**Stepper motor for rental packaging machines**

**Who needs it and why**
- A firm rents out labelling and carton machines. They run long shifts, move from site to site and are handled roughly.
- Its fitters need one strong stepper motor that they can exchange whole.

**Performance**
- 200 steps a turn at the output shaft
- Holding torque 15 N m
- While stepping, on the 5 A drive: 10.6 N m up to 200 rpm, 3.5 N m at 750 rpm, 1.5 N m at the top speed of 1,500 rpm
- Full holding torque from both kinds of two-phase chopper drive in the machines: 5 A or 2.5 A a phase, supply up to 75 V
- No load hangs on the shaft when the power is off

**Shaft loads**
- 490 N across, at the middle of the projecting shaft, together with 1,350 N along it, either way
- Bearings last 5,000 hours under both loads at 200 rpm

**What it fits**
- NEMA 34 mounting plate: pilot 73.025 mm, recess for a pilot 1.5 mm high, M5 screws on a 69.6 mm square, driven from the motor's side
- Coupling: 15.875 mm bore, 3/16 inch square key; the shaft ends 31.75 mm from the mounting face

**Size and mass**
- Within the standard's 87 mm square
- At most 175 mm behind the mounting face
- At most 6 kg

**Surroundings and handling**
- Indoors, dusty, up to 40 °C, at rated current all shift, bolted to a metal plate
- Leads get pulled during exchanges: 50 N on the bundle must not reach an electrical joint
- Fitters set the motor down on any side or on its rear end; this must not pinch the leads where they leave it
- The frame has its own earth lead

**Volume**
- 5,000 a year

# The design

**Fifteen newton metres in 175 mm**

The plate, shaft end and square are fixed, so torque has to come from length and from the magnetic circuit. Fifty rotor teeth and two phases give the steps: each reversal moves the rotor a quarter of a 7.2° pitch, 1.8°. A smaller motor with a 3:1 gearbox would have to run at 4,500 rpm, or 15,000 steps a second, for the top speed. It would also add wear and backlash. I drive the shaft directly.

A 48.8 mm rotor with 93 mm of toothed core must give 15 / 0.0244 = 615 N at its surface. Over π × 48.8 × 93 = 14,260 mm² that is 43 kPa. For plain teeth I take 30 kPa as a working value. They would need 134 mm of core, and with the same discs and ends the motor would be 196 mm long. So I put samarium cobalt bars, 1.5 × 0.8 mm, between the stator teeth, where they force the flux into the teeth. Each of the eight poles has five teeth and four grooves. With six bars in each groove, one for each rotor core, that makes 192. I estimate 15 N m at 170 ampere-turns a pole, still to be tested.

The rotor's own flux comes from axial ring magnets between toothed cores. One magnet has about 1,220 mm² of face, so at 1 T it gives 1.2 mWb. Spread over a 15.5 mm core that is 0.51 T on average; over a single 46.5 mm core it would be 0.17 T. Hence three stacks, each two 15.5 mm cores with a 3 mm neodymium magnet between them. Aluminium spacers, also 3 mm, keep neighbouring stacks from short-circuiting each other. The shaft is non-magnetic stainless 303 for the same reason.

Many electric motors have a tubular housing. A 3 mm shell inside 87 mm leaves a stack 40.5 mm from axis to flat, and the clamping screws' holes reach 40.2 mm. I leave the shell out. The 118 mm lamination stack is the frame, painted outside and clamped between two bells by four M4 × 150 screws. At 3 kN each and a friction of 0.15, the joint holds 4 × 3,000 × 0.15 × 0.045 = 81 N m against 15. The screw heads sit 0.5 mm below the mounting face, and the corner channels give room for the M5 screws.

**A tenth of a millimetre of air**

The radial gap is 0.1 mm. Locating the bells on the outside of the stack would add the error between outside and bore, so each bell has a 48.99 mm spigot in the honed 49 mm bore. In each bell the bearing seat is held to the spigot within 0.02 mm. With every size at its limit and the magnets pulling sideways, I estimate that 0.02 mm of gap remains before the shaft takes its side load. This is the tightest point of the design.

The bearing centres lie 133.5 mm apart, and the side load acts 26.9 mm ahead of the front one. The front bearing therefore carries 490 × (1 + 26.9/133.5) = 589 N, the rear one 99 N. With 1,350 N of thrust and 90 N of preload, the equivalent load is 0.56 × 589 + 1.2 × 1,440 = 2.06 kN. A 6203 of 9.56 kN lasts (9.56/2.06)³ = 100 million turns, or 8,300 hours at 200 rpm. A 17 × 35 × 10 bearing of 6.4 kN, even with a thrust factor of 1.0, gives only 3,900. I use two sealed 6203s with C3 clearance.

The front bearing takes thrust both ways. A pull goes through the shaft's collar to a lip in the bell. A push goes through a circlip to an internal retaining ring. The circlip groove sees 1,350 / (π × 16.6 × 0.4) = 65 MPa. The rear bearing floats on a wave washer, with a shim picked to suit the measured stack, and an O-ring keeps it from creeping.

At the keyway I count only the 13.1 mm that remain across the shaft. There 15 N m gives 34 MPa of shear, the side load 20 MPa of bending and the thrust 10 MPa, together 66 MPa; 303 yields above 200. The cores are shrunk on with 0.03 mm of interference. Even 10 MPa of grip at a friction of 0.1 would hold about 70 N m.

**Two drives, one winding**

Each pole carries 34 turns of two 0.71 mm strands. One strand over four poles is 34 × 4 × 0.279 = 38 m long and has 1.65 ohms. In parallel a phase takes 5 A, in series 2.5 A, and both give 170 ampere-turns. That is why eight leads come out. Copper loss is 2 × 5² × 0.83 = 42 W cold and about 59 W hot. At an estimated 1.4 K/W to still air the copper reaches about 125 °C in a 40 °C hall, close to the 130 °C limit of the polyester slot liners, and iron loss at speed comes on top. The metal plate behind the flange has to carry that part away.

Polyester liners 0.25 mm thick line the slots, and glass-filled nylon insulators cover the stack's ends. A ring board over the rear end turns joins winding ends to leads. Two cable ties hold four leads each to the board, behind a slack bow, so a pull goes into the ties and the insulator's eight staked pegs. At 50 N the pegs see 50 / (8 × 2.0) = 3 MPa. The leads leave through a silicone grommet into a lower corner channel. The earth lug lies in a milled step 4.2 mm deep in the rear face.

**What 5,000 a year asks of the shapes**

Each motor holds 422 laminations, so 2.1 million a year come from progressive dies. The stator die draws back its groove punches for the first four sheets of a stack, which then stop the bars. Rotor sheets are all alike: their pin holes stand a quarter pitch off the teeth, so a core turned over stands half a tooth off. The bells are die cast in A380 with draft and 0.5 mm of stock on machined faces. One nylon mould serves both ends. The shaft is turned and its seats are ground; the tie screws are headed and rolled. Magnets, bearings, rings, wire and small hardware are bought.

**Closing it up**

The stack is bonded, honed and painted, then lined, insulated and wound. The board goes on with its leads, the winding is varnished, and the bars slide in from the rear. The rotor goes in unmagnetised with the front bell, because a live one would snap against the bore. The grommet slides along the leads, the rear bell closes over it, and four screws go in from the front. One axial pulse then magnetises the rotor. For the same reason nobody should open the motor on site; it is exchanged whole.

**Check against the brief**

- Steps: met, 200 a turn.
- Holding torque and all three running torques: to be tested; they rest on estimates.
- Both drives: met by parallel or series connection, 170 ampere-turns each; holding torque as above. In series the torque falls off sooner with speed.
- Shaft loads: met for static strength, 66 MPa at the keyway against 200; fatigue at the sharp circlip groove has yet to be worked out. Whether the air gap stays open under the side load, with the aluminium seats widened by heat, is to be calculated and tested. Bearing life: 8,300 hours by load rating against 5,000; not shown for the grease, whose life at running temperature must be found too.
- Plate and coupling: met, with a 73.025 × 1.5 mm pilot, 5.5 mm holes on 69.6 mm, and a 15.87 mm shaft 31.75 mm long with a 4.76 mm key. The two lower M5 screws share their channels with wiring. At one the leads must be held aside. At the other the earth lug's barrel lies 1.3 mm from the screw's axis, so the screw goes in from the corner and is driven with an angled key.
- Square: met, 86.0 mm over the label. Length: met, 155.7 mm. Mass: met, 5.4 kg.
- Rated current at 40 °C: to be tested, with little margin. First the iron loss must be added to the sum; if that passes 130 °C, the liners need a film of a higher class.
- Dust: to be tested; both bearings are sealed and the grommet closes the lead exit.
- Pull on the leads: to be tested for the eight phase leads; missed for the earth lead, which has no tie, so a pull on it reaches its lug, and a torn lug leaves the frame without its earth. Before release this lead must get a clamp that takes the 50 N ahead of the lug; the model doesn't have this clamp yet. Its seat and the lead's way into it have to be worked out together. On the rear face the motor would be set down on the clamp. In the corner channel the bell's wall is only about 3 mm thick, too little for a screw, and the lead has about 8 mm between the lug's barrel and the far wall in which to turn.
- Setting down: met for the phase leads; the grommet ends 44.3 mm from the axis, inside the line across the lobes at 48 mm. Not shown for the earth lead: its lug lies 0.5 mm below the rear face, but the lead turns rearward beside a lobe that could trap it. Its new way out must prevent that.
- Earth lead: met for the rear bell, by a lug on bare metal; the paths to the coated sheets and to the front bell are to be measured.
- Volume: the dies and moulds above suit it; the time to wind, and to set 960,000 bars a year, isn't worked out yet.

Two more weak spots stay open. About 1.3 mm of metal stays between each screw-head notch and the front bell's inside; its strength under the 3 kN screws and in rough handling must be calculated. Sheets of 0.5 mm run warm at 1,500 rpm, where the flux alternates at 1,250 Hz; if the motor overheats there, they must be thinner. There is no brake, so a hanging load would need one outside.

design.py (build123d, millimetres) builds the pieces and their assembly, and ends with product, the parts list, where each made piece names the folder of its shop programs. Its other words: bodies: what moves as one, the first standing still; joins: how the copies of a body hold; joints: a tree, each at 0 in the pose drawn; flexible: thin and springy; cables: drawn only; order: each copy with the way it comes from, and how far; show: about six seconds of the product at work; stands: false if it is held, hung or bolted down; mounted: what a wall, door or bench holds; set: formed after fitting; in_place: wound, tied or threaded where it sits; yearly: how many are made in a year; spec: the ratings, loads, sizes and flows of such a product; drives: what moves each axis; tools: tool points with their payload; tolerances: datums, sizes and fits that matter, by piece. Part 1 of 2:

FILE: design.py
"""NEMA 34 three-stack hybrid stepper motor, 200 steps a turn, with magnets between the stator teeth.

The motor lies on a flat, shaft toward -y, mounting face at y = 0. Round pieces are built about their own z axis.
"""

import functools
from math import cos, pi, radians, sin, tan

from build123d import *


# ---- Frame
SIDE = 85.9
AXIS_HEIGHT = SIDE / 2
FLAT = 56  # width of each flat, between the corner channels
CORNER_R = 4
CHANNEL_R = 7
FRONT_LEN = 20.5
STACK_LEN = 118  # built to height within 0.25 in the bonding press, with a few sheets more or fewer
REAR_LEN = 17.2
STACK_END = FRONT_LEN + STACK_LEN

# ---- Mounting face, NEMA 34 (ICS 16)
FLANGE = 8.4
BOLT_SQUARE = 69.6
BOLT_HOLE = 5.5
PILOT_D = 73.025
PILOT_H = 1.5
SEAL_BORE = 35  # seat of the optional shaft seal
RELIEF_D = 44
RELIEF_DEPTH = 0.8

# ---- Tie screws, M4 with an ISO 7045 pan head, one beside each mounting hole
TIE_ACROSS = 24
TIE_OUT = 38
TIE_D, TIE_PITCH = 4, 0.7
TIE_SHANK = 3.55  # the blank on which the thread is rolled
TIE_LEN, TIE_THREAD = 150, 20
HEAD_D, HEAD_H, HEAD_SIDE, HEAD_TOP_D = 8, 3.1, 1.35, 4.9
CROSS_L, CROSS_W, CROSS_DEPTH = 4.4, 0.9, 2.1  # ISO 4757 H2 recess; its wings have upright walls
CROSS_MOUTH_D, CROSS_CORE_D, CROSS_POINT = 2.7, 2.3, 0.5  # its cone, which centres the bit
TIE_HOLE = 4.3
TIE_LEAD = 5  # depth of the cored lead before the thread
NOTCH_W = 8.5
NOTCH_DEPTH = 3.6

# ---- Die castings
DRAFT = 1  # on the outer walls
CORE_DRAFT, PIN_DRAFT = 2.3, 1.5
STOCK = 0.5  # on machined faces
LEAD_IN = 0.4
EDGE_R = 0.8  # round the rear face
EAR_BLEND = 1.5  # where the flange's ears meet the corner channels
POCKET, POCKET_R = 39.6, 4  # axis to the walls of the eight-sided room for the end turns
FRONT_WALL = 3
REAR_WALL = 2.7
SPIGOT_LEN = 2.5  # centres each bell in the stator bore
SPIGOT_PLAY = 0.01  # at the least
SPIGOT_RELIEF = 0.4  # the spigot runs on past the stack face, so that its root radius clears the bore's sharp edge
SEAT_POSITION = 0.02  # of each bearing seat to its spigot
CAST_FILLET = 1
FRONT_COVE = 3  # between the front bell's floor and wall, behind the notches for the screw heads
RIB_W, RIB_H, RIB_DRAFT = 2.5, 4, 5  # from the front hub to the wall
SAVER_AT = (23.3, 38.2)  # cored holes in the lobes that carry no tie screw
SAVER_D, FRONT_SAVER_DEPTH, REAR_SAVER_DEPTH = 4.6, 15, 10

# ---- Bearings, 6203-2RS with C3 clearance: the front one held by a DIN 472 ring and a DIN 471 circlip, the rear one in an O-ring and on a wave washer
BEARING_ID, BEARING_OD, BEARING_W = 17, 40, 12
INNER_RING_OD, OUTER_RING_ID = 24.4, 33
HOUSING_D = BEARING_OD + 0.01  # H7
HOUSING_BAND = [-0.01, 0.015]  # the limits of H7 about that size
JOURNAL_D = BEARING_ID + 0.01  # m5
FRONT_BEARING_AT = 5  # behind the mounting face
REAR_BEARING_AT = 138.5
RING_GROOVE_D, RING_GROOVE_W, RING_T = 42.5, 1.85, 1.75
CLIP_GROOVE_D, CLIP_GROOVE_W, CLIP_T = 16.2, 1.1, 1
O_RING_ID, O_RING_CORD = 39.5, 1.5
O_RING_AT, O_GROOVE_W = 143, 2.1
WAVE_LAND_ID = 31
WAVE_OD, WAVE_ID, WAVE_T, WAVES = 39.2, 33.2, 0.5, 3
WAVE_ROOM = 2  # free height 3.4, which gives 90 N
WAVE_BITE = 0.1  # drawn into the faces that it presses
SHIM_OD, SHIM_ID, SHIM_T = 39.8, 28, 0.5  # DIN 988; picked from 0.1 to 1 to suit the measured stack, so that the wave washer's room holds within 0.1

# ---- Stator
SHEET = 0.5
END_SHEETS = 4  # at the front, without grooves: the slot magnets stop on them
STATOR_SHEETS = round(STACK_LEN / SHEET)
BORE = 49
POLES = 8
POLE_PITCH = 360 / POLES
POLE_W = 7
NECK_AT = 28.7  # axis to the foot of the pole shoe
SHOE_ANGLE = 33  # slope of the shoe's back
YOKE_AT = 37  # axis to the back of the winding slots
SLOT_R, BACK_R = 2, 16  # the corners of a winding slot, and the middle of its back
MOUTH_W = 5.6  # opening for the winding nozzle
POLE_TEETH = 5
STACK_HOLE = 4.4
BAR_W, BAR_H = 1.5, 0.8  # slot magnets, ground within 0.02; short, wide teeth between them keep out of saturation
BAR_SETBACK = 0.1  # at the least: a bar's own pull draws it down into its glue
GLUE_LINE = 0.05

# ---- Insulation and winding
LINER_T, LINER_PLAY = 0.25, 0.02
LINER_OUT = 1.6  # creepage at each end of the stack; the liners' ends locate the insulators
LINER_LEN = STACK_LEN + 2 * LINER_OUT
INSULATOR_T, INSULATOR_PLAY = 2.4, 0.1
INSULATOR_OUT, INSULATOR_R = 38.7, 3  # axis to its outer flats
INSULATOR_HOLE = 52.4
RIM_H = 8.7
SHOE_PAD_W = 11  # over a pole's shoe
FENCE_W, FENCE_T = 8.6, 1.5  # holds the end turns off the bore
PEG_AT, PEG_D, PEG_H = 39.8, 1.6, 3.6
STAKE_D, STAKE_H = 2.8, 0.8  # a peg's head after hot staking
MOULD_DRAFT, MOULD_FILLET = 0.6, 0.4
# 34 turns of two strands fill 59% of a coil's section, and leave a lane of 4.2 for the nozzle between two coils
COIL_AT, COIL_BUILD, COIL_R, COIL_BEND_R = 27.9, 6, 1.5, 0.8
WIRE_D = 0.75  # 0.71 with its enamel
SLEEVE_D, SLEEVE_LANES = 2, {"A": 30.5, "B": 34}  # glass-fibre sleeves on the crossovers, at the front end

# ---- Rotor
TEETH = 50
TOOTH_PITCH = 360 / TEETH
AIR_GAP = 0.1
ROTOR_D = BORE - 2 * AIR_GAP
TOOTH_DEPTH = 1.3
GAP_TOP, GAP_ROOT = 2.1, 0.9  # between two teeth
ROTOR_BORE = 22
INDEX_AT, INDEX_D = 17, 3.05  # holes for the two pins that clock the cores
INDEX_OFFSET = TOOTH_PITCH / 4  # from the pins to the teeth, so that a core turned over stands half a tooth off
WITNESS_ANGLE, WITNESS_D = 60, 2  # a hole that tells which way up a core lies
STACKS = 3
CORE_LEN = 15.5  # built to height within 0.25
CORE_SHEETS = round(CORE_LEN / SHEET)
DISC_D, DISC_BORE, DISC_T, DISC_HOLE = 45.5, 22.2, 3, 3.2  # magnets and spacers
CORE_PITCH = CORE_LEN + DISC_T + 2 * GLUE_LINE
ROTOR_AT = 24  # leaves 1 to the front spigot and 3.5 to the rear one, where the tolerances add up
CORES_AT = [ROTOR_AT + k * CORE_PITCH for k in range(2 * STACKS)]
BARS_AT = [FRONT_LEN + END_SHEETS * SHEET + k * CORE_PITCH for k in range(2 * STACKS)]  # end to end, one ring of bars to a core
PIN_D, PIN_LEN = 3, 108

# ---- Shaft, NEMA 34 with an ANSI B17.1 key of 3/16 inch
SHAFT_D = 15.87
SHAFT_OUT = 31.75
SHAFT_STEP_AT = 1.5
COLLAR_D = 24
SEAT_D = ROTOR_BORE + 0.03  # shrink fit in the cores
SEAT_TAPER, SEAT_END_D = 2, 21.4
UNDERCUT_W, UNDERCUT_DEPTH = 1.5, 0.3  # at each ground shoulder
END_CHAMFER = 0.7
CENTRE_D, CENTRE_PILOT, CENTRE_DEPTH = 4, 2, 4
KEY_W = 4.76
KEY_LEN = 22.2
KEY_BACK = 0.8  # from the shaft's tip
KEYWAY_W = KEY_W - 0.03  # grips the key
KEYWAY_LEN = 25
KEYWAY_FLOOR = 5.2  # from the axis
KEY_ANGLE = 45

# ---- Connection board, leads and grommet; angles count from the lead exit
BOARD_T = 1.2
BOARD_TOP = RIM_H + BOARD_T
PEG_HOLE = 1.8
PAD_HOLE, PADS_AT = 1, (31, 34)  # one radius for each strand
LANE_ANGLE, PAD_SPREAD = 1.5 * POLE_PITCH, 6.5  # the leads' solder joints hang in the lane between two coils, clear of the end turns
LEAD_PAD_ANGLES = (LANE_ANGLE - PAD_SPREAD, LANE_ANGLE + PAD_SPREAD)  # for the lower and the upper pair of a bundle
LEAD_D = 1.5
BUNDLE_AT, BUNDLE_ANGLE = 32.5, POLE_PITCH / 2  # where four leads are tied to the board, on each side of the exit
SLACK = 3  # the leads' bow between tie and pads
STRAP_W, STRAP_T, STRAP_BITE = 2.5, 1, 0.1  # the cable tie, drawn into the leads that it grips
STRAP_HEAD_W, STRAP_HEAD_H = 4.5, 3.5
STRAP_SLOT_L, STRAP_SLOT_W = 4, 1.2
EXIT_ANGLE = 225  # seen from the rear: the leads leave sideways into a lower corner channel
EXIT_W, EXIT_R = 9.4, 0.6  # a notch that is open to the stack, so that the bell goes on and off over the finished wiring
TONGUE_AT, TONGUE_T, TONGUE_OUT = 41.8, 2.2, 1.2  # the grommet's tongues run in grooves of the notch
GROMMET_FROM, GROMMET_TO, GROMMET_SQUEEZE = 39.1, 44.3, 0.15

# ---- Earth terminal, sunk in a lower lobe of the rear face, and labels
EARTH_AT, EARTH_ANGLE = (24, -38.8), 35
STEP_R, STEP_LEN, STEP_DEPTH = 3.5, 10, 4.2
EARTH_LEAD_D = 1.9  # 18 AWG, 0.82 mm2
EARTH_D, EARTH_PITCH, EARTH_LEN = 3, 0.5, 8  # ISO 7380
LUG_D, LUG_HOLE, LUG_T, LUG_REACH = 6, 3.2, 0.8, 6  # DIN 46234 3-1, for 0.5 to 1 mm2
BARREL_D, BARREL_LEN, BARREL_AXIS = 3.2, 5, 1.65
LOCK_T, LOCK_TEETH = 0.4, 6  # DIN 6797 A washer
LABEL_W, LABEL_L, LABEL_R, LABEL_T = 50.8, 38.1, 3.2, 0.1
LABELS_AT = (52.5, 103)

QUARTERS = (0, 90, 180, 270)
POLE_ANGLES = [k * POLE_PITCH for k in range(POLES)]
SLOT_ANGLES = [a + POLE_PITCH / 2 for a in POLE_ANGLES]
BAR_ANGLES = [a + (k - POLE_TEETH / 2) * TOOTH_PITCH for a in POLE_ANGLES for k in range(1, POLE_TEETH)]
PHASES = {"A": (180, 270, 360, 450), "B": (225, 315, 405, 495)}  # poles in the order of winding
# Each pair of winding ends: its pole, and the side and layer of its two leads
ENDS = {"B_START": (PHASES["B"][0], -1, 1), "A_START": (PHASES["A"][0], -1, 0), "B_FINISH": (PHASES["B"][-1], 1, 0), "A_FINISH": (PHASES["A"][-1], 1, 1)}


def polar(r, angle):
    return r * cos(radians(angle)), r * sin(radians(angle))


def slope(length, angle):
    return length * tan(radians(angle))


def tie_places(hand=1):
    """The four tie screws, seen from the shaft end; hand -1 gives them seen from the rear."""
    return [Rot(0, 0, a) * Pos(-hand * TIE_ACROSS, TIE_OUT) for a in QUARTERS]


def saver_places(hand=1):
    return [Rot(0, 0, a) * Pos(hand * SAVER_AT[0], SAVER_AT[1]) for a in QUARTERS]


def strand_pads():
    """The board's holes for the eight winding ends: two strands, beside the first and last pole of each phase."""
    return [polar(r, pole + POLE_PITCH / 2) for pole, _, _ in ENDS.values() for r in PADS_AT]


def lead_pads():
    return [polar(r, side * LEAD_PAD_ANGLES[layer]) for _, side, layer in ENDS.values() for r in PADS_AT]


def bundle_places():
    return [Rot(0, 0, side * BUNDLE_ANGLE) * Pos(BUNDLE_AT, 0) for side in (-1, 1)]


def strap_slots():
    return [place * Pos(side * (LEAD_D - STRAP_BITE + STRAP_T / 2), 0) for place in bundle_places() for side in (-1, 1)]


# ---- Shared outlines


@functools.cache
def frame_outline():
    """The square with its four corner channels."""
    with BuildSketch() as outline:
        Rectangle(SIDE, FLAT)
        Rectangle(FLAT, SIDE)
        corners = outline.vertices().sort_by_distance((0, 0, 0))
        fillet(corners[:4], CHANNEL_R)
        fillet(outline.vertices().sort_by_distance((0, 0, 0))[-8:], CORNER_R)
    return outline.sketch


def octagon(apothem, corner_r):
    with BuildSketch() as outline:
        RegularPolygon(apothem, POLES, major_radius=False, rotation=POLE_PITCH / 2)
        fillet(outline.vertices(), corner_r)
    return outline.sketch


def slot_corners(inset=0):
    """Corners of a winding slot that lies along +x, with its walls moved in by inset."""
    half = POLE_PITCH / 2
    side = POLE_W / 2 + inset
    back = YOKE_AT - inset
    neck = NECK_AT + inset * tan(radians(45 - SHOE_ANGLE / 2))
    tip = (neck + slope(side, SHOE_ANGLE)) / (1 + slope(1, half) * slope(1, SHOE_ANGLE))
    on_pole = [(tip, slope(tip, half)), (neck, side), (back, side), (back, slope(back, half))]
    lower = [Vector(p).rotate(Axis.Z, -half) for p in on_pole]
    return [(p.X, p.Y) for p in lower] + [(p.X, -p.Y) for p in lower[2:0:-1]]


@functools.cache
def slot_outline(inset=0):
    """A winding slot with its mouth, which opens to the bore."""
    with BuildSketch() as outline:
        Polygon(*slot_corners(inset), align=None)
        fillet(outline.vertices().sort_by(Axis.X)[1:-1], SLOT_R - inset)
        fillet(outline.vertices().sort_by(Axis.X)[-1], BACK_R - inset)
        with Locations((NECK_AT, 0)):
            Rectangle(2 * MOUTH_W, MOUTH_W, align=(Align.MAX, Align.CENTER))
    return outline.sketch


def slot_pattern(inset=0):
    return [Rot(0, 0, a) * slot_outline(inset) for a in SLOT_ANGLES]


def cone(d, z0, z1, angle):
    """A round feature that is d across at z0 and narrows toward z1 by its draft."""
    wide, narrow = d / 2, d / 2 - slope(abs(z1 - z0), angle)
    with BuildPart() as feature:
        with BuildSketch(Plane.XZ):
            Polygon((0, z0), (wide, z0), (narrow, z1), (0, z1), align=None)
        revolve(axis=Axis.Z)
    return feature.part


def ring_of(profile):
    """A profile of (radius, z) corners, turned about z."""
    with BuildPart() as ring:
        with BuildSketch(Plane.XZ):
            Polygon(*profile, align=None)
        revolve(axis=Axis.Z)
    return ring.part


# ---- End bells: z = 0 lies on the stator stack, +z points away from it

SPIGOT_D = BORE - SPIGOT_PLAY
HUB_END = -SPIGOT_LEN - STOCK
HUB_D = SPIGOT_D + STOCK
HUB_CLEAR_D = HUB_D + 2
FLANGE_BACK = FRONT_LEN - FLANGE
PILOT_FACE = FRONT_LEN + PILOT_H
FRONT_SHOULDER = FRONT_LEN - FRONT_BEARING_AT
RING_FACE = FRONT_SHOULDER - BEARING_W
WAVE_FLOOR = REAR_BEARING_AT + BEARING_W + WAVE_ROOM + SHIM_T - STACK_END
REAR_FLOOR = REAR_LEN - REAR_WALL
EARTH_FACE = REAR_LEN - STEP_DEPTH


def hub(root):
    """The outside of the bearing hub as cast, from that height to its end."""
    return cone(HUB_D + 2 * slope(root - HUB_END, CORE_DRAFT), root, HUB_END, CORE_DRAFT)


def end_turn_room(floor, cove=CAST_FILLET):
    """The cored room between a bell's wall and its bearing hub."""
    with BuildPart() as room:
        extrude(Pos(0, 0, -STOCK) * octagon(POCKET, POCKET_R), amount=floor + STOCK, taper=CORE_DRAFT)
        fillet(room.edges().group_by(Axis.Z)[-1], cove)
        add(hub(floor), mode=Mode.SUBTRACT)
        fillet(room.faces().filter_by(Axis.Z).sort_by(Axis.Z)[-1].inner_wires()[0].edges(), CAST_FILLET)
    return room.part


def seat_core(floor):
    with BuildPart() as core:
        add(cone(HOUSING_D - STOCK, HUB_END, floor - STOCK, PIN_DRAFT))
        fillet(core.edges().group_by(Axis.Z)[-1], CAST_FILLET)
    return core.part


def hub_cuts():
    """What the lathe takes off the stack face, the spigot and the hub's end."""
    r, bore = SPIGOT_D / 2, HOUSING_D / 2
    return ring_of([
        (bore + LEAD_IN, -SPIGOT_LEN), (r - LEAD_IN, -SPIGOT_LEN), (r, LEAD_IN - SPIGOT_LEN), (r, SPIGOT_RELIEF), (HUB_CLEAR_D / 2, SPIGOT_RELIEF), (HUB_CLEAR_D / 2, 0),
        (SIDE, 0), (SIDE, HUB_END - 1), (0, HUB_END - 1), (0, LEAD_IN - SPIGOT_LEN), (bore, LEAD_IN - SPIGOT_LEN),
    ])


@functools.cache
def front_bell_cores():
    """What the die's ejector half forms inside the front bell."""
    floor = FRONT_LEN - FRONT_WALL
    with BuildPart() as room:
        add(end_turn_room(floor, FRONT_COVE))
        with BuildSketch(Plane.XY.offset(floor).rotated((180, 0, 0))):
            with PolarLocations(BEARING_OD / 2, POLES, start_angle=POLE_PITCH / 2):
                Rectangle(SIDE / 2, RIB_W, align=(Align.MIN, Align.CENTER))
        extrude(amount=RIB_H, taper=RIB_DRAFT, mode=Mode.SUBTRACT)
    savers = [place * cone(SAVER_D, -STOCK, FRONT_SAVER_DEPTH, PIN_DRAFT) for place in saver_places()]
    ties = [place * cone(TIE_HOLE - 0.3, -STOCK, FRONT_LEN - NOTCH_DEPTH, PIN_DRAFT) for place in tie_places()]
    return [room.part, seat_core(FRONT_SHOULDER), *savers, *ties]


def front_body():
    """The front bell behind its flange."""
    with BuildPart() as body:
        extrude(Pos(0, 0, FLANGE_BACK) * Rot(180, 0, 0) * frame_outline(), amount=FLANGE_BACK + STOCK, taper=DRAFT)
    return body.part


def ear_blends():
    """Under the flange's four ears; they run out just inside its edges."""
    with BuildPart() as blends:
        add(front_body())
        with BuildSketch(Plane.XY.offset(FLANGE_BACK)):
            Circle(SIDE)
        extrude(amount=1)
        fillet(blends.faces().filter_by(Axis.Z).sort_by(Axis.Z)[1].inner_wires()[0].edges(), EAR_BLEND)
        with BuildSketch(Plane.XY.offset(FLANGE_BACK)):
            Rectangle(SIDE - LEAD_IN, SIDE - LEAD_IN)
        extrude(amount=-FLANGE_BACK - STOCK, taper=DRAFT, mode=Mode.INTERSECT)
    return blends.part


@functools.cache
def front_bell_casting():
    top = FRONT_LEN + STOCK
    with BuildPart() as casting:
        with BuildSketch(Plane.XY.offset(FLANGE_BACK)):
            RectangleRounded(SIDE, SIDE, CORNER_R)
        extrude(amount=FLANGE + STOCK, taper=DRAFT)
        add(front_body())
        add(ear_blends())
        add(cone(PILOT_D + 3 * STOCK, top, PILOT_FACE + STOCK, 5))
        add(hub(-STOCK))
        add(front_bell_cores(), mode=Mode.SUBTRACT)
        add(cone(SEAL_BORE - STOCK, PILOT_FACE + STOCK, FRONT_SHOULDER - STOCK, CORE_DRAFT), mode=Mode.SUBTRACT)
        # Notches for the screw heads, open to the edge
        with BuildSketch(Plane.XY.offset(FRONT_LEN - NOTCH_DEPTH)):
            with Locations(*tie_places()), Locations((0, NOTCH_W / 2)):
                SlotOverall(2 * NOTCH_W, NOTCH_W, rotation=90)
        extrude(amount=NOTCH_DEPTH + STOCK, taper=-CORE_DRAFT, mode=Mode.SUBTRACT)
        with GridLocations(BOLT_SQUARE, BOLT_SQUARE, 2, 2):
            add(cone(BOLT_HOLE - 0.3, top, FLANGE_BACK, PIN_DRAFT), mode=Mode.SUBTRACT)
    return casting.part


def make_front_bell():
    bore, groove, seal, pilot = HOUSING_D / 2, RING_GROOVE_D / 2, SEAL_BORE / 2, PILOT_D / 2
    relief = PILOT_FACE - RELIEF_DEPTH
    with BuildPart() as bell:
        add(front_bell_casting())
        add(hub_cuts(), mode=Mode.SUBTRACT)
        # Bearing seat with its ring groove, seal bore, relief, pilot and mounting face
        with BuildSketch(Plane.XZ):
            Polygon(
                (0, HUB_END), (bore, HUB_END), (bore, RING_FACE - RING_GROOVE_W), (groove, RING_FACE - RING_GROOVE_W), (groove, RING_FACE), (bore, RING_FACE),
                (bore, FRONT_SHOULDER), (seal, FRONT_SHOULDER), (seal, relief - LEAD_IN), (seal + LEAD_IN, relief), (RELIEF_D / 2 - RELIEF_DEPTH, relief),
                (RELIEF_D / 2, PILOT_FACE), (pilot - LEAD_IN, PILOT_FACE), (pilot, PILOT_FACE - LEAD_IN), (pilot, FRONT_LEN), (SIDE, FRONT_LEN),
                (SIDE, PILOT_FACE + 2), (0, PILOT_FACE + 2), align=None,
            )
        revolve(axis=Axis.Z, mode=Mode.SUBTRACT)
        with GridLocations(BOLT_SQUARE, BOLT_SQUARE, 2, 2):
            Hole(BOLT_HOLE / 2)
        with Locations(*tie_places()):
            Hole(TIE_HOLE / 2)
    return bell.part


def exit_block(start, end, grow=0):
    """What fills the lead exit, along +x from start to end, with a tongue on each side."""
    outlines = (((start + end) / 2, end - start, EXIT_W), (TONGUE_AT, TONGUE_T, EXIT_W + 2 * TONGUE_OUT))
    top = REAR_FLOOR + grow
    lean = slope(STOCK + top, PIN_DRAFT)
    with BuildPart() as block:
        for middle, length, width in outlines:
            with BuildSketch(Plane.XY.offset(-STOCK)):
                with Locations((middle, 0)):
                    RectangleRounded(length + 2 * grow, width + 2 * grow, EXIT_R + grow)
            with BuildSketch(Plane.XY.offset(top)):
                with Locations((middle, 0)):
                    RectangleRounded(length + 2 * (grow - lean), width + 2 * (grow - lean), EXIT_R + grow)
            loft()
    return block.part


def earth_step(stock=0):
    """The step for the earth terminal, open to the lower flat and to the channel."""
    r = STEP_R - stock
    corner = Vector(-r, slope(r, 45 - EARTH_ANGLE / 2))
    mouth = Vector(STEP_LEN, r).rotate(Axis.Z, EARTH_ANGLE)
    with BuildSketch() as outline:
        with Locations(EARTH_AT):
            Polygon(corner, (-r, -STEP_LEN), (mouth.X, -STEP_LEN), mouth, align=None)
        fillet(outline.vertices().group_by(Axis.X)[0].sort_by(Axis.Y)[-1], r)
    return outline.sketch


@functools.cache
def rear_bell_cores():
    """What the die's ejector half forms inside the rear bell."""
    with BuildPart() as room:
        add(end_turn_room(REAR_FLOOR))
        add(Rot(0, 0, EXIT_ANGLE) * exit_block(YOKE_AT - 1, GROMMET_TO + 3))
    dish = cone(WAVE_LAND_ID, WAVE_FLOOR - STOCK, WAVE_FLOOR + STOCK, 30)  # clears the shaft's end
    savers = [place * cone(SAVER_D, -STOCK, REAR_SAVER_DEPTH, PIN_DRAFT) for place in saver_places(-1) if (place.position - Vector(EARTH_AT)).length > SAVER_D]
    leads = [place * cone(SAVER_D, -STOCK, TIE_LEAD, PIN_DRAFT) for place in tie_places(-1)]
    return [room.part, seat_core(WAVE_FLOOR), dish, *savers, *leads, Pos(*EARTH_AT) * cone(EARTH_D + 0.6, -STOCK, TIE_LEAD, PIN_DRAFT)]


@functools.cache
def rear_bell_casting():
    with BuildPart() as casting:
        extrude(Pos(0, 0, -STOCK) * frame_outline(), amount=REAR_LEN + STOCK, taper=DRAFT)
        fillet(casting.edges().group_by(Axis.Z)[-1], EDGE_R)
        add(hub(-STOCK))
        add(rear_bell_cores(), mode=Mode.SUBTRACT)
        extrude(Pos(0, 0, EARTH_FACE + STOCK) * earth_step(STOCK), amount=STEP_DEPTH, taper=-CORE_DRAFT, mode=Mode.SUBTRACT)
    return casting.part


def make_rear_bell():
    with BuildPart() as bell:
        add(rear_bell_casting())
        add(hub_cuts(), mode=Mode.SUBTRACT)
        with BuildSketch(Plane.XY.offset(HUB_END)):
            Circle(HOUSING_D / 2)
        extrude(amount=WAVE_FLOOR - HUB_END, mode=Mode.SUBTRACT)
        with BuildSketch(Plane.XY.offset(O_RING_AT - STACK_END)):
            Circle(O_RING_ID / 2 + O_RING_CORD)
        extrude(amount=O_GROOVE_W / 2, both=True, mode=Mode.SUBTRACT)
        with Locations(*tie_places(-1)):
            Hole(TIE_D / 2)  # tapped M4
        extrude(Pos(0, 0, EARTH_FACE) * earth_step(), amount=STEP_DEPTH, mode=Mode.SUBTRACT)  # milled bright
        with Locations(EARTH_AT):
            Hole(EARTH_D / 2)  # tapped M3
    return bell.part


# ---- Stator

BAR_AT = BORE / 2 + BAR_SETBACK
BAR_SLOT_W = BAR_W + 2 * GLUE_LINE
BAR_SLOT_FLOOR = BAR_AT + BAR_H + GLUE_LINE


def make_end_lamination():
    with BuildPart() as lamination:
        with BuildSketch():
            add(frame_outline())
            Circle(BORE / 2, mode=Mode.SUBTRACT)
            add(slot_pattern(), mode=Mode.SUBTRACT)
            # Four holes take the tie screws, four the stacking pins
            with Locations(*tie_places(), *tie_places(-1)):
                Circle(STACK_HOLE / 2, mode=Mode.SUBTRACT)
        extrude(amount=SHEET)
    return lamination.part


def make_stator_lamination():
    with BuildPart() as lamination:
        add(make_end_lamination())
        with BuildSketch():
            with Locations(*[Rot(0, 0, a) * Pos(BAR_SLOT_FLOOR, 0) for a in BAR_ANGLES]):
                Rectangle(2 * BAR_H, BAR_SLOT_W, align=(Align.MAX, Align.CENTER))
        extrude(amount=SHEET, mode=Mode.SUBTRACT)
    return lamination.part


def make_slot_magnet():
    with BuildPart() as bar:
        Box(BAR_H, BAR_W, CORE_PITCH, align=(Align.MIN, Align.CENTER, Align.MAX))
    return bar.part


def make_slot_liner():
    with BuildPart() as liner:
        with BuildSketch():
            add(slot_outline(LINER_PLAY))
            add(slot_outline(LINER_PLAY + LINER_T), mode=Mode.SUBTRACT)
        extrude(amount=LINER_LEN)
    return liner.part


def pole_pad():
    """Covers the end of one pole, along +x. Its edges lead the liners in below, and ease the wire's bend above."""
    inner, outer = INSULATOR_HOLE / 2, (YOKE_AT + INSULATOR_OUT) / 2 + MOULD_FILLET
    side, neck = POLE_W / 2 - INSULATOR_PLAY, NECK_AT - INSULATOR_PLAY
    half = [(outer, side), (neck, side), (neck - slope(SHOE_PAD_W / 2 - side, SHOE_ANGLE), SHOE_PAD_W / 2), (inner, SHOE_PAD_W / 2)]
    with BuildPart() as pad:
        with BuildSketch():
            Polygon(*half, *[(x, -y) for x, y in half[::-1]], align=None)
        extrude(amount=INSULATOR_T)
        chamfer(pad.faces().filter_by(Axis.Z).edges(), MOULD_FILLET)
        with BuildSketch(Plane.XY.offset(INSULATOR_T / 2)):
            with Locations((COIL_AT - GLUE_LINE - FENCE_T / 2, 0)):
                RectangleRounded(FENCE_T, FENCE_W, MOULD_FILLET)
        extrude(amount=RIM_H - INSULATOR_T / 2, taper=MOULD_DRAFT)
    return pad.part


@functools.cache
def insulator_body():
    """A rim round the end turns, with a pad for each pole. z = 0 lies on the stack's end; the slot liners stand out between the pads."""
    pad = pole_pad()
    with BuildPart() as insulator:
        extrude(octagon(INSULATOR_OUT, INSULATOR_R), amount=RIM_H, taper=MOULD_DRAFT)
        extrude(octagon(YOKE_AT + INSULATOR_PLAY, BACK_R + INSULATOR_PLAY), amount=RIM_H, taper=-MOULD_DRAFT, mode=Mode.SUBTRACT)
        chamfer(insulator.faces().sort_by(Axis.Z)[0].inner_wires()[0].edges(), MOULD_FILLET / 2)
        with PolarLocations(0, POLES):
            add(pad)
    return insulator.part


def peg_places():
    return [Pos(*polar(PEG_AT, a)) for a in SLOT_ANGLES]


def make_end_insulator():
    with BuildPart() as insulator:
        add(insulator_body())
        with Locations(*peg_places()):
            add(cone(PEG_D, RIM_H, RIM_H + PEG_H, MOULD_DRAFT))
    return insulator.part


def make_staked_insulator():
    """The same moulding at the rear end, its pegs hot staked over the connection board."""
    with BuildPart() as head:
        with BuildSketch(Plane.XY.offset(BOARD_TOP)):
            Circle(STAKE_D / 2)
        extrude(amount=STAKE_H)
        fillet(head.edges().group_by(Axis.Z)[-1], MOULD_FILLET)
    with BuildPart() as insulator:
        add(insulator_body())
        with Locations(*peg_places()):
            add([cone(PEG_D, RIM_H, BOARD_TOP, MOULD_DRAFT), head.part])
    return insulator.part


LINED = LINER_PLAY + LINER_T
COIL_W = YOKE_AT - LINED - COIL_AT
COIL_INSIDE = POLE_W + 2 * LINED
COIL_SPAN = STACK_LEN + 2 * INSULATOR_T
COIL_TOP = INSULATOR_T + COIL_BUILD


def lined_pole():
    """A pole along +x with its two liners and both insulators: what the wire is wound on."""
    with BuildPart() as pole:
        with BuildSketch():
            with Locations((COIL_AT - 1, 0)):
                Rectangle(COIL_W + 3, COIL_INSIDE + 2 * COIL_BUILD, align=(Align.MIN, Align.CENTER))
            add(slot_pattern(LINED), mode=Mode.SUBTRACT)
        extrude(amount=COIL_SPAN / 2, both=True)
        ends = pole.faces().filter_by(Axis.Z).edges()
        fillet([edge for edge in ends if COIL_AT - 0.9 < edge.center().X < YOKE_AT and abs(edge.center().Y) < COIL_INSIDE / 2 + COIL_BUILD - 0.1], COIL_BEND_R)
    return pole.part


def make_coil():
    """About the middle of its pole; x points away from the bore. It is wound tight on the liners, along the pole, its shoe and the yoke."""
    with BuildPart() as coil:  # the varnished turns as one body
        with BuildSketch(Plane.YZ.offset(COIL_AT)):
            RectangleRounded(COIL_INSIDE + 2 * COIL_BUILD, COIL_SPAN + 2 * COIL_BUILD, COIL_BUILD + COIL_BEND_R)
        extrude(amount=COIL_W)
        fillet(coil.faces().filter_by(Axis.X).edges(), COIL_R)
        add(lined_pole(), mode=Mode.SUBTRACT)
    return coil.part


def make_connection_board():
    """Joins the eight winding ends to the eight leads, and covers the rear end turns. The leads leave along +x."""
    with BuildPart() as board:
        with BuildSketch():
            add(octagon(INSULATOR_OUT, INSULATOR_R))
            Circle(INSULATOR_HOLE / 2, mode=Mode.SUBTRACT)
            with Locations(*peg_places()):
                Circle(PEG_HOLE / 2, mode=Mode.SUBTRACT)
            with Locations(*lead_pads(), *strand_pads()):
                Circle(PAD_HOLE / 2, mode=Mode.SUBTRACT)
            with Locations(*strap_slots()):
                SlotOverall(STRAP_SLOT_L, STRAP_SLOT_W, rotation=90, mode=Mode.SUBTRACT)
        extrude(amount=BOARD_T)
    return board.part


def make_cable_tie():
    """Drawn tight through two slots of the board and round four leads, its head under the board; z = 0 is the board's underside."""
    width = 2 * (LEAD_D - STRAP_BITE)
    height = BOARD_T + width
    with BuildPart() as tie:
        with BuildSketch(Plane.XZ) as loop:
            Rectangle(width, height, align=(Align.CENTER, Align.MIN))
            fillet(loop.vertices().group_by(Axis.Y)[-1], STRAP_T / 2)
            inside = loop.sketch_local
            offset(amount=STRAP_T)
            add(inside, mode=Mode.SUBTRACT)
        extrude(amount=STRAP_W / 2, both=True)
        with BuildSketch():
            with Locations(((width + STRAP_T) / 2, 0)):
                RectangleRounded(STRAP_HEAD_W, STRAP_HEAD_W, STRAP_T / 2)
        extrude(amount=-STRAP_HEAD_H)
    return tie.part


def make_grommet():
    """z = 0 lies on the stack; the eight leads pass along +x, four abreast in two layers."""
    with BuildPart() as grommet:
        add(exit_block(GROMMET_FROM - 2, GROMMET_TO + 2, GROMMET_SQUEEZE))
        with BuildSketch(Plane.YZ.offset(GROMMET_FROM)):
            Rectangle(SIDE, SIDE, align=(Align.CENTER, Align.MIN))
            with Locations((0, BOARD_TOP + LEAD_D)):
                RectangleRounded(4 * LEAD_D, 2 * LEAD_D, LEAD_D / 2, mode=Mode.SUBTRACT)
        extrude(amount=GROMMET_TO - GROMMET_FROM, mode=Mode.INTERSECT)
        fillet([edge for face in grommet.faces().filter_by(Axis.X) for wire in face.inner_wires() for edge in wire.edges()], EXIT_R)
    return grommet.part


def make_label():
    with BuildPart() as label:
        with BuildSketch():
            RectangleRounded(LABEL_W, LABEL_L, LABEL_R)
        extrude(amount=LABEL_T)
    return label.part


# ---- Rotor


def tooth_gap():
    """Corners of the gap between two rotor teeth, along +x, from outside the rotor to the root and out again."""
    root, beyond = ROTOR_D / 2 - TOOTH_DEPTH, (ROTOR_D + TOOTH_DEPTH) / 2
    out = GAP_TOP / 2 + (GAP_TOP - GAP_ROOT) / 4
    return [(beyond, out), (root, GAP_ROOT / 2), (root, -GAP_ROOT / 2), (beyond, -out)]


def pin_places():
    return [(0, side * INDEX_AT) for side in (1, -1)]


def make_rotor_lamination():
    with BuildPart() as lamination:
        with BuildSketch():
            Circle(ROTOR_D / 2)
            with PolarLocations(0, TEETH, start_angle=INDEX_OFFSET):
                Polygon(*tooth_gap(), align=None, mode=Mode.SUBTRACT)
            Circle(ROTOR_BORE / 2, mode=Mode.SUBTRACT)
            with Locations(*pin_places()):
                Circle(INDEX_D / 2, mode=Mode.SUBTRACT)
            with Locations(polar(INDEX_AT, WITNESS_ANGLE)):
                Circle(WITNESS_D / 2, mode=Mode.SUBTRACT)
        extrude(amount=SHEET)
    return lamination.part


def make_stack_spacer():
    with BuildPart() as spacer:
        with BuildSketch():
            Circle(DISC_D / 2)
            Circle(DISC_BORE / 2, mode=Mode.SUBTRACT)
            with Locations(*pin_places()):
                Circle(DISC_HOLE / 2, mode=Mode.SUBTRACT)
        extrude(amount=DISC_T)
    return spacer.part


def make_rotor_magnet():
    with BuildPart() as magnet:
        add(make_stack_spacer())
        chamfer(magnet.edges().filter_by(GeomType.CIRCLE), 0.3)
    return magnet.part


def make_rotor_pin():
    with BuildPart() as pin:
        Cylinder(PIN_D / 2, PIN_LEN, align=(Align.CENTER, Align.CENTER, Align.MAX))
        chamfer(pin.edges().filter_by(GeomType.CIRCLE), LEAD_IN)
    return pin.part


FRONT_SHOULDER_Z = -FRONT_BEARING_AT - BEARING_W
SHAFT_END_Z = -REAR_BEARING_AT - BEARING_W - END_CHAMFER


def make_shaft():
    """z = 0 lies in the mounting face; the keyway looks toward +y."""
    out, journal, collar, seat = SHAFT_D / 2, JOURNAL_D / 2, COLLAR_D / 2, SEAT_D / 2
    with BuildPart() as shaft:
        with BuildSketch(Plane.XZ):
            Polygon(
                (0, SHAFT_OUT), (out - END_CHAMFER, SHAFT_OUT), (out, SHAFT_OUT - END_CHAMFER), (out, -SHAFT_STEP_AT), (journal, -SHAFT_STEP_AT - 1),
                (journal, FRONT_SHOULDER_Z), (collar - LEAD_IN, FRONT_SHOULDER_Z), (collar, FRONT_SHOULDER_Z - LEAD_IN), (collar, -ROTOR_AT), (seat, -ROTOR_AT),
                (seat, SEAT_TAPER - REAR_BEARING_AT), (SEAT_END_D / 2, -REAR_BEARING_AT), (journal, -REAR_BEARING_AT),
                (journal, SHAFT_END_Z + END_CHAMFER), (journal - END_CHAMFER, SHAFT_END_Z), (0, SHAFT_END_Z), align=None,
            )
            for r, z in ((journal, FRONT_SHOULDER_Z + UNDERCUT_W), (seat, -ROTOR_AT), (journal, -REAR_BEARING_AT)):
                with Locations((r - UNDERCUT_DEPTH, z)):
                    Rectangle(UNDERCUT_DEPTH, UNDERCUT_W, align=(Align.MIN, Align.MAX), mode=Mode.SUBTRACT)
            with Locations((CLIP_GROOVE_D / 2, -FRONT_BEARING_AT)):
                Rectangle(journal, CLIP_GROOVE_W, align=(Align.MIN, Align.MIN), mode=Mode.SUBTRACT)
        revolve(axis=Axis.Z)
        # Centre holes for turning and grinding
        with Locations(Pos(0, 0, SHAFT_OUT), Pos(0, 0, SHAFT_END_Z) * Rot(180, 0, 0)):
            CounterSinkHole(CENTRE_PILOT / 2, CENTRE_D / 2, CENTRE_DEPTH, 60)
        with BuildSketch(Plane.XZ.offset(-KEYWAY_FLOOR)):
            with Locations((0, SHAFT_OUT)):
                SlotOverall(2 * KEYWAY_LEN, KEYWAY_W, rotation=90)
        extrude(amount=-KEY_W, mode=Mode.SUBTRACT)
    return shaft.part


def make_key():
    """Its square end lies at z = 0, its underside at y = 0."""
    with BuildPart() as key:
        with BuildSketch(Plane.XZ):
            SlotOverall(2 * KEY_LEN, KEY_W, rotation=90)
            split(bisect_by=Plane.XZ, keep=Keep.TOP)
        extrude(amount=-KEY_W)
        chamfer(key.edges().group_by(Axis.Y)[-1].sort_by(Axis.Z)[:-1], 0.2)
    return key.part


# ---- Bearings and fasteners


def make_inner_ring():
    with BuildPart() as ring:
        with BuildSketch():
            Circle(INNER_RING_OD / 2)
            Circle(BEARING_ID / 2, mode=Mode.SUBTRACT)
        extrude(amount=BEARING_W)
        chamfer(ring.edges().filter_by(GeomType.CIRCLE).group_by(SortBy.RADIUS)[0], 0.3)
    return ring.part


def make_outer_ring():
    """With the balls and both seals, which lie a little below the faces."""
    with BuildPart() as ring:
        with BuildSketch():
            Circle(BEARING_OD / 2)
            Circle(INNER_RING_OD / 2 + 0.1, mode=Mode.SUBTRACT)
        extrude(amount=BEARING_W)
        chamfer(ring.edges().filter_by(GeomType.CIRCLE).group_by(SortBy.RADIUS)[-1], 0.3)
        with Locations((0, 0, 0), (0, 0, BEARING_W)):
            Cylinder(OUTER_RING_ID / 2, 0.6, mode=Mode.SUBTRACT)
    return ring.part


def make_retaining_ring():
    """DIN 472 for a bore of 40, as it sits in its groove."""
    r, lug_angles = RING_GROOVE_D / 2, (76, 104)
    with BuildPart() as ring:
        with BuildSketch():
            Circle(r)
            with Locations((0, 0.8)):
                Circle(r - 3.1, mode=Mode.SUBTRACT)
            with Locations(*[polar(r - 3.3, a) for a in lug_angles]):
                Circle(2.5)
                Circle(1.25, mode=Mode.SUBTRACT)
            with Locations((0, r)):
                Rectangle(5, r, mode=Mode.SUBTRACT)
        extrude(amount=RING_T)
    return ring.part


def make_circlip():
    """DIN 471 for a shaft of 17, as it sits in its groove."""
    r, lug_angles = CLIP_GROOVE_D / 2, (75, 105)
    with BuildPart() as clip:
        with BuildSketch():
            with Locations((0, -0.5)):
                Circle(r + 1.8)
            with Locations(*[polar(r + 1.8, a) for a in lug_angles]):
                Circle(2)
                Circle(0.85, mode=Mode.SUBTRACT)
            Circle(r, mode=Mode.SUBTRACT)
            with Locations((0, r)):
                Rectangle(1.5, r, mode=Mode.SUBTRACT)
        extrude(amount=CLIP_T)
    return clip.part


def make_wave_washer():
    rise = (WAVE_ROOM + 2 * WAVE_BITE - WAVE_T) / 2
    turns = [k * 2 * pi / 36 for k in range(36)]
    with BuildPart() as washer:
        edges = [Edge.make_spline([Vector(d / 2 * cos(t), d / 2 * sin(t), rise * (1 + cos(WAVES * t)) - WAVE_BITE) for t in turns], periodic=True, parameters=[*turns, 2 * pi]) for d in (WAVE_ID, WAVE_OD)]
        add(Solid.extrude(Face.make_surface_from_curves(*edges), (0, 0, WAVE_T)))
    return washer.part


def make_shim():
    with BuildPart() as shim:
        with BuildSketch():
            Circle(SHIM_OD / 2)
            Circle(SHIM_ID / 2, mode=Mode.SUBTRACT)
        extrude(amount=SHIM_T)
    return shim.part


def make_o_ring():
    with BuildPart() as ring:
        Torus((O_RING_ID + O_RING_CORD) / 2, O_RING_CORD / 2)
    return ring.part


def head_crown():
    """Three (radius, z) points on the rounded crown of the pan head."""
    return [(HEAD_D / 2, HEAD_SIDE), (HEAD_D / 2 - 0.5, HEAD_H - 0.65), (HEAD_TOP_D / 2, HEAD_H)]


def recess_cone():
    """The (radius, z) corners of the cone in the middle of the cross recess, from its mouth down."""
    return [(CROSS_MOUTH_D / 2, HEAD_H), (CROSS_CORE_D / 2, HEAD_H - CROSS_DEPTH), (0, HEAD_H - CROSS_DEPTH - CROSS_POINT)]


def make_tie_screw():
    """z = 0 lies under the head."""
    shank, thread = TIE_SHANK / 2, TIE_D / 2
    with BuildPart() as screw:
        with BuildSketch(Plane.XZ):
            with BuildLine():
                Polyline(
                    head_crown()[-1], *recess_cone(), (0, -TIE_LEN), (thread - LEAD_IN, -TIE_LEN), (thread, LEAD_IN - TIE_LEN), (thread, TIE_THREAD - TIE_LEN),
                    (shank, TIE_THREAD - TIE_LEN), (shank, 0), (HEAD_D / 2, 0), head_crown()[0],
                )
                ThreePointArc(head_crown())
            make_face()
        revolve(axis=Axis.Z)
        with BuildSketch(Plane.XY.offset(HEAD_H)):
            Rectangle(CROSS_L, CROSS_W)
            Rectangle(CROSS_W, CROSS_L)
        extrude(amount=-CROSS_DEPTH, mode=Mode.SUBTRACT)
    return screw.part


def make_earth_screw():
    head_r, top_r, side, high = 2.85, 1.3, 0.3, 1.65
    with BuildPart() as screw:
        with BuildSketch(Plane.XZ):
            with BuildLine():
                Polyline((top_r, high), (0, high), (0, -EARTH_LEN), (EARTH_D / 2, -EARTH_LEN), (EARTH_D / 2, 0), (head_r, 0), (head_r, side))
                RadiusArc((head_r, side), (top_r, high), -EARTH_D)
            make_face()
        revolve(axis=Axis.Z)
        with BuildSketch(Plane.XY.offset(high)):
            RegularPolygon(1, 6, major_radius=False)
        extrude(amount=-1.1, mode=Mode.SUBTRACT)
    return screw.part


def make_lock_washer():
    with BuildPart() as washer:
        with BuildSketch():
            Circle(LUG_D / 2)
            Circle(LUG_HOLE / 2, mode=Mode.SUBTRACT)
            with PolarLocations(LUG_D / 2, LOCK_TEETH):
                Rectangle(1.4, 1.2, mode=Mode.SUBTRACT)
        extrude(amount=LOCK_T)
    return washer.part


def make_earth_lug():
    """A ring terminal, its barrel along -y."""
    with BuildPart() as lug:
        with BuildSketch():
            Circle(LUG_D / 2)
            Rectangle(BARREL_D - 0.6, LUG_REACH + 1, align=(Align.CENTER, Align.MAX))
            Circle(LUG_HOLE / 2, mode=Mode.SUBTRACT)
        extrude(amount=LUG_T)
        with BuildSketch(Plane.XZ.offset(LUG_REACH)):
            with Locations((0, BARREL_AXIS)):
                Circle(BARREL_D / 2)
                Circle(BARREL_D / 2 - LUG_T, mode=Mode.SUBTRACT)
        extrude(amount=BARREL_LEN)
    return lug.part


# ---- Places


def forward(depth, angle=0):
    """On the motor's axis, depth behind the mounting face, with z toward the shaft's tip."""
    return Pos(0, depth, AXIS_HEIGHT) * Rot(90, 0, 0) * Rot(0, 0, angle)


def rearward(depth):
    return forward(depth) * Rot(0, 180, 0)


WIRING = rearward(STACK_END) * Rot(0, 0, EXIT_ANGLE)
EARTH = rearward(STACK_END + EARTH_FACE) * Pos(*EARTH_AT) * Rot(0, 0, 90 + EARTH_ANGLE)


def core_sheet(core, sheet):
    """Every other core is turned over on the pins, so that north and south cores stand half a tooth apart."""
    depth = CORES_AT[core] + sheet * SHEET
    return forward(depth, KEY_ANGLE) * Rot(0, 180, 0) if core % 2 else forward(depth + SHEET, KEY_ANGLE)

if __name__ == "__main__":
    end_lamination, stator_lamination, slot_magnet, slot_liner = make_end_lamination(), make_stator_lamination(), make_slot_magnet(), make_slot_liner()
    coil, cable_tie = make_coil(), make_cable_tie()
    rotor_lamination, rotor_magnet, stack_spacer, rotor_pin = make_rotor_lamination(), make_rotor_magnet(), make_stack_spacer(), make_rotor_pin()
    inner_ring, outer_ring, tie_screw, label = make_inner_ring(), make_outer_ring(), make_tie_screw(), make_label()
    bearings = [forward(depth + BEARING_W) for depth in (FRONT_BEARING_AT, REAR_BEARING_AT)]
    assembly = Compound(children=[
        forward(FRONT_LEN) * make_front_bell(),  # Front bell-1
        rearward(STACK_END) * make_rear_bell(),  # Rear bell-1
        *[forward(FRONT_LEN + (k + 1) * SHEET) * end_lamination for k in range(END_SHEETS)],  # End lamination
        *[forward(FRONT_LEN + (k + 1) * SHEET) * stator_lamination for k in range(END_SHEETS, STATOR_SHEETS)],  # Stator lamination
        *[forward(depth, a) * Pos(BAR_AT, 0) * slot_magnet for depth in BARS_AT for a in BAR_ANGLES],  # Slot magnet
        *[forward(STACK_END + LINER_OUT, a) * slot_liner for a in SLOT_ANGLES],  # Slot liner
        forward(FRONT_LEN) * make_end_insulator(),  # End insulator-1
        WIRING * make_staked_insulator(),  # Staked insulator-1
        *[forward(FRONT_LEN + STACK_LEN / 2, a) * coil for a in POLE_ANGLES],  # Coil
        WIRING * Pos(0, 0, RIM_H) * make_connection_board(),  # Connection board-1
        *[WIRING * Pos(0, 0, RIM_H) * place * cable_tie for place in bundle_places()],  # Cable tie
        WIRING * make_grommet(),  # Grommet-1
        *[place * outer_ring for place in bearings],  # Bearing outer ring
        forward(FRONT_BEARING_AT + BEARING_W + RING_T) * make_retaining_ring(),  # Retaining ring-1
        rearward(REAR_BEARING_AT + BEARING_W) * make_wave_washer(),  # Wave washer-1
        rearward(REAR_BEARING_AT + BEARING_W + WAVE_ROOM) * make_shim(),  # Shim-1
        forward(O_RING_AT) * make_o_ring(),  # O-ring-1
        EARTH * make_lock_washer(),  # Lock washer-1
        EARTH * Pos(0, 0, LOCK_T) * make_earth_lug(),  # Earth lug-1
        EARTH * Pos(0, 0, LUG_T + LOCK_T) * make_earth_screw(),  # Earth screw-1
        *[forward(NOTCH_DEPTH) * place * tie_screw for place in tie_places()],  # Tie screw
        *[Pos(0, depth, SIDE) * label for depth in LABELS_AT],  # Label
        forward(0, KEY_ANGLE) * make_shaft(),  # Shaft-1
        forward(KEY_BACK - SHAFT_OUT, KEY_ANGLE) * Pos(0, KEYWAY_FLOOR) * make_key(),  # Key-1
        *[place * inner_ring for place in bearings],  # Bearing inner ring
        forward(FRONT_BEARING_AT, KEY_ANGLE) * make_circlip(),  # Circlip-1
        *[core_sheet(k, n) * rotor_lamination for k in range(len(CORES_AT)) for n in range(CORE_SHEETS)],  # Rotor lamination
        *[forward(depth - GLUE_LINE, KEY_ANGLE) * rotor_magnet for depth in CORES_AT[1::2]],  # Rotor magnet
        *[forward(depth - GLUE_LINE, KEY_ANGLE) * stack_spacer for depth in CORES_AT[2::2]],  # Stack spacer
        *[forward(ROTOR_AT, KEY_ANGLE) * Pos(*place) * rotor_pin for place in pin_places()],  # Rotor pin
    ])


def copies(piece, count):
    return [f"{piece}-{k + 1}" for k in range(count)]


def sheet_at(depth):
    """The stator lamination that lies at that depth."""
    return STATOR[int((depth - FRONT_LEN) / SHEET)]


def tapped(place, d, pitch, end):
    """A thread in the rear bell, from its cored lead out to that height."""
    return {"male": False, "d": d, "pitch": pitch, "from": list((place * Pos(0, 0, TIE_LEAD)).position), "to": list((place * Pos(0, 0, end)).position)}


def bell_limits(*seats):
    """A bell stands on its rim and centres on its spigot; the air gap hangs on that and on the bearing seat, whose lands lie at these heights."""
    rim, spigot = [0, (POCKET + SIDE / 2) / 2, 0], [SPIGOT_D / 2, 0, -SPIGOT_LEN / 2]
    lands = [{"at": [HOUSING_D / 2, 0, z], "size": HOUSING_BAND, "position": SEAT_POSITION, "ra": 0.8} for z in seats]
    return {"datums": [rim, spigot], "features": [{"at": spigot, "size": "h6", "ra": 0.8}, *lands]}


def put(names, way, travel):
    return {"put": [names] if isinstance(names, str) else names, "from": way, "travel": travel}


def piled(sheets):
    return [{"put": sheets[:1]}, *[put(sheet, FROM_REAR, 2) for sheet in sheets[1:]]]


FROM_FRONT, FROM_REAR, FROM_ABOVE = [0, -1, 0], [0, 1, 0], [0, 0, 1]
SHAFT_MIDDLE = [0, -SHAFT_OUT / 2, AXIS_HEIGHT]
STATOR = copies("End lamination", END_SHEETS) + copies("Stator lamination", STATOR_SHEETS - END_SHEETS)
ROTOR = copies("Rotor lamination", len(CORES_AT) * CORE_SHEETS)
CORES = [ROTOR[k:k + CORE_SHEETS] for k in range(0, len(ROTOR), CORE_SHEETS)]
DISCS = [f"Stack spacer-{(k + 1) // 2}" if k % 2 else f"Rotor magnet-{k // 2 + 1}" for k in range(len(CORES) - 1)]
BARS = copies("Slot magnet", len(CORES_AT) * len(BAR_ANGLES))
BAR_RINGS = [BARS[k:k + len(BAR_ANGLES)] for k in range(0, len(BARS), len(BAR_ANGLES))]
LINERS, COILS = copies("Slot liner", POLES), copies("Coil", POLES)
PINS, STRAPS = copies("Rotor pin", 2), copies("Cable tie", 2)
INSULATORS = ["End insulator-1", "Staked insulator-1"]


def cable_point(place, heading=None):
    """A point of a cable, and its heading in the frame of that place."""
    at = place.position
    return ["stator", list(at), *([list((place * Pos(*heading)).position - at)] if heading else [])]


def ring_point(angle, r, height, heading=None):
    """At that angle from the lead exit, and that height behind the stack."""
    return cable_point(WIRING * Rot(0, 0, angle) * Pos(r, 0, height), heading)


def crossover(pole, r):
    """Both strands in one sleeve, varnished down on the front end turns, from their coil over the other phase's to the next of their own."""
    on_top = COIL_TOP + SLEEVE_D / 2
    way = [(0, on_top - 0.3), *[(a, on_top) for a in range(15, 80, 15)], (85, on_top - 0.3)]
    return {"d": SLEEVE_D, "finish": "#d8c890 plastic", "through": [ring_point(pole + a, r, -STACK_LEN - height) for a, height in way]}


def winding_end(pole, r):
    """One strand, from its coil up through its hole in the board."""
    gap, up = pole + POLE_PITCH / 2, (0, 0, 1)
    return {"d": WIRE_D, "finish": "copper", "through": [ring_point(gap - 7, r, COIL_TOP - 5), ring_point(gap, r, RIM_H, up), ring_point(gap, r, BOARD_TOP, up)]}


def loose(way):
    return [["stator", list(point)] for point in way]


def phase_lead(side, layer, strand, colour, way):
    """From its pad in a slack bow to the cable tie, round a bend and out through the grommet, then rearward along the channel."""
    pad, onward, out = LEAD_PAD_ANGLES[layer], (0, -side, 0), (1, 0, 0)
    r, across, height = BUNDLE_AT + (strand - 0.5) * LEAD_D, side * (strand + 0.5) * LEAD_D, BOARD_TOP + (layer + 0.5) * LEAD_D
    bend = (6 - layer) * LEAD_D
    tie = WIRING * Rot(0, 0, side * BUNDLE_ANGLE) * Pos(r, 0, height)
    through = [
        ring_point(side * pad, PADS_AT[strand], BOARD_TOP + LEAD_D / 2, onward),
        *[ring_point(side * LEAD_PAD_ANGLES[0], PADS_AT[strand], height + 0.3, onward)] * layer,
        ring_point(side * (LEAD_PAD_ANGLES[0] + BUNDLE_ANGLE) / 2, r + SLACK, height + 0.6, onward),
        *[cable_point(tie * Pos(0, side * along), onward) for along in (STRAP_W / 2, -STRAP_W / 2, -7)],
        *[cable_point(WIRING * Pos(x, across, height), out) for x in (GROMMET_FROM, GROMMET_TO)],
        cable_point(WIRING * Pos(GROMMET_TO + bend, across, height + bend), (0, 0, 1)),
    ]
    return {"d": LEAD_D, "finish": f"{colour} plastic", "through": through + loose(way)}


def earth_lead(way):
    """From the lug's barrel, which lies in the channel, rearward."""
    mouth, bend = EARTH * Pos(0, -LUG_REACH - BARREL_LEN, LOCK_T + BARREL_AXIS), 4.5 * EARTH_LEAD_D
    return {"d": EARTH_LEAD_D, "finish": f"{GREEN} plastic", "through": [cable_point(mouth, (0, -1, 0)), cable_point(mouth * Pos(0, -bend, bend), (0, 0, 1)), *loose(way)]}


BLACK, WHITE, RED, ORANGE, YELLOW, GREEN = "#18181a", "#d6d6d2", "#8c1c1c", "#b86a20", "#c4b040", "#2c5a34"

# Each lead, in the order of the pads: its colour, its slack behind the motor, and its way out from under the lower corner channel
LEADS = [
    (RED,  # B1 start
     [(42, 170, 14), (58, 166, 36), (78, 138, 44), (80, 119, 38), (66, 116, 14), (56, 140, 4), (44, 174, 2), (-8, 176, 1.5), (-30, 157, 1), (-30, 144, 1.5)],
     [(-30, 116, 5), (-33, 101, 3), (-43, 96, 1), (-62, 106, 1), (-78, 123, 1), (-90, 138, 1)]),
    (WHITE,  # B2 start
     [(41, 174, 14), (58, 184, 28), (86, 170, 42), (86, 153, 40), (70, 146, 18), (56, 162, 5), (24, 182, 3), (-12, 178, 3), (-30, 157, 2.6), (-30, 144, 3.5)],
     [(-30, 118, 7), (-35, 103, 2), (-46, 106, 1), (-58, 119, 1), (-76, 144, 1), (-93, 164, 1)]),
    (BLACK,  # A1 start
     [(39, 178, 5), (46, 206, 3), (54, 236, 1), (34, 242, 1), (10, 218, 1), (-14, 184, 1.5), (-31.6, 157, 1), (-32, 144, 2)],
     [(-31, 125, 7), (-36, 114, 5), (-45, 118, 2), (-51, 131, 1), (-63, 144, 1), (-65, 152, 1)]),
    (WHITE,  # A2 start
     [(37, 180, 6), (36, 210, 2), (38, 234, 3), (20, 236, 3), (2, 214, 3), (-16, 182, 5), (-31.6, 157, 2.6), (-32, 144, 4)],
     [(-32, 124, 10), (-36, 111, 5), (-45, 112, 4), (-49, 124, 4), (-51, 145, 5), (-55, 168, 5)]),
    (WHITE,  # B1 finish
     [(42, 180, 7), (50, 204, 6), (54, 226, 4), (26, 226, 6), (-10, 188, 6), (-33.2, 157, 2.6), (-34, 144, 4)],
     [(-34, 120, 12), (-31, 96, 9), (-37, 86, 5), (-45, 92, 2), (-46, 103, 3)]),
    (YELLOW,  # B2 finish
     [(44, 176, 14), (56, 186, 34), (78, 170, 48), (85, 150, 48), (76, 136, 34), (60, 146, 12), (48, 180, 3), (-10, 184, 3), (-33.2, 157, 1), (-34, 144, 2)],
     [(-32, 112, 11), (-37, 99, 7), (-47, 103, 6), (-57, 118, 6), (-68, 138, 6)]),
    (WHITE,  # A1 finish
     [(38, 184, 9), (40, 226, 5), (37, 252, 1), (26, 262, 1), (17, 253, 1), (12, 230, 1), (-16, 186, 2), (-34.8, 157, 1.2)],
     [(-38, 146, 3), (-46, 145, 3), (-53, 156, 3), (-67, 185, 2), (-78, 215, 1)]),
    (ORANGE,  # A2 finish
     [(44, 168, 14), (56, 163, 34), (76, 138, 42), (78, 120, 36), (64, 119, 14), (53, 142, 5), (42, 172, 3), (-16, 176, 4), (-34.8, 157, 2.6), (-36, 144, 4)],
     [(-32, 120, 6), (-36, 107, 4), (-45, 107, 2), (-52, 118, 2), (-58, 141, 4), (-69, 164, 3)]),
]
EARTH_LEAD = [(-32, 178, 15), (0, 195, 12), (36, 222, 9), (24, 236, 8), (-4, 204, 6), (-21, 174, 5), (-30, 155, 4.5),
              (-39, 145, 4), (-51, 148, 1.5), (-67, 148, 3), (-74, 139, 3), (-72, 123, 3), (-64, 102, 3)]
LEAD_PLACES = [(side, layer, strand) for _, side, layer in ENDS.values() for strand in (0, 1)]

product = {
    "name": "NEMA 34 three-stack hybrid stepper motor",
    "yearly": 5000,
    "pieces": {
        "Front bell": {"folder": "front_bell", "material": "aluminium A380", "finish": "aluminium"},
        "Rear bell": {"folder": "rear_bell", "material": "aluminium A380", "finish": "aluminium",
                      "threads": [*[tapped(place, TIE_D, TIE_PITCH, REAR_LEN) for place in tie_places(-1)], tapped(Pos(*EARTH_AT), EARTH_D, EARTH_PITCH, EARTH_FACE)]},
        # Stator and rotor sheets are honed, ground and painted as bonded stacks, not one by one
        "Stator lamination": {"folder": "stator_lamination", "material": "electrical steel M400-50A", "finish": "#801b2a paint", "inside": "steel"},
        "End lamination": {"folder": "end_lamination", "material": "electrical steel M400-50A", "finish": "#801b2a paint", "inside": "steel"},
        "Slot liner": {"folder": "slot_liner", "material": "PET", "finish": "#ece6d2 plastic", "flexible": True},
        "End insulator": {"folder": "end_insulator", "material": "PA6-GF30 V0", "finish": "#e8e2cf plastic"},
        "Staked insulator": {"folder": "staked_insulator", "material": "PA6-GF30 V0", "finish": "#e8e2cf plastic", "set": True},
        "Connection board": {"folder": "connection_board", "material": "FR4", "finish": "green plastic"},
        "Grommet": {"folder": "grommet", "material": "silicone", "finish": "black rubber"},
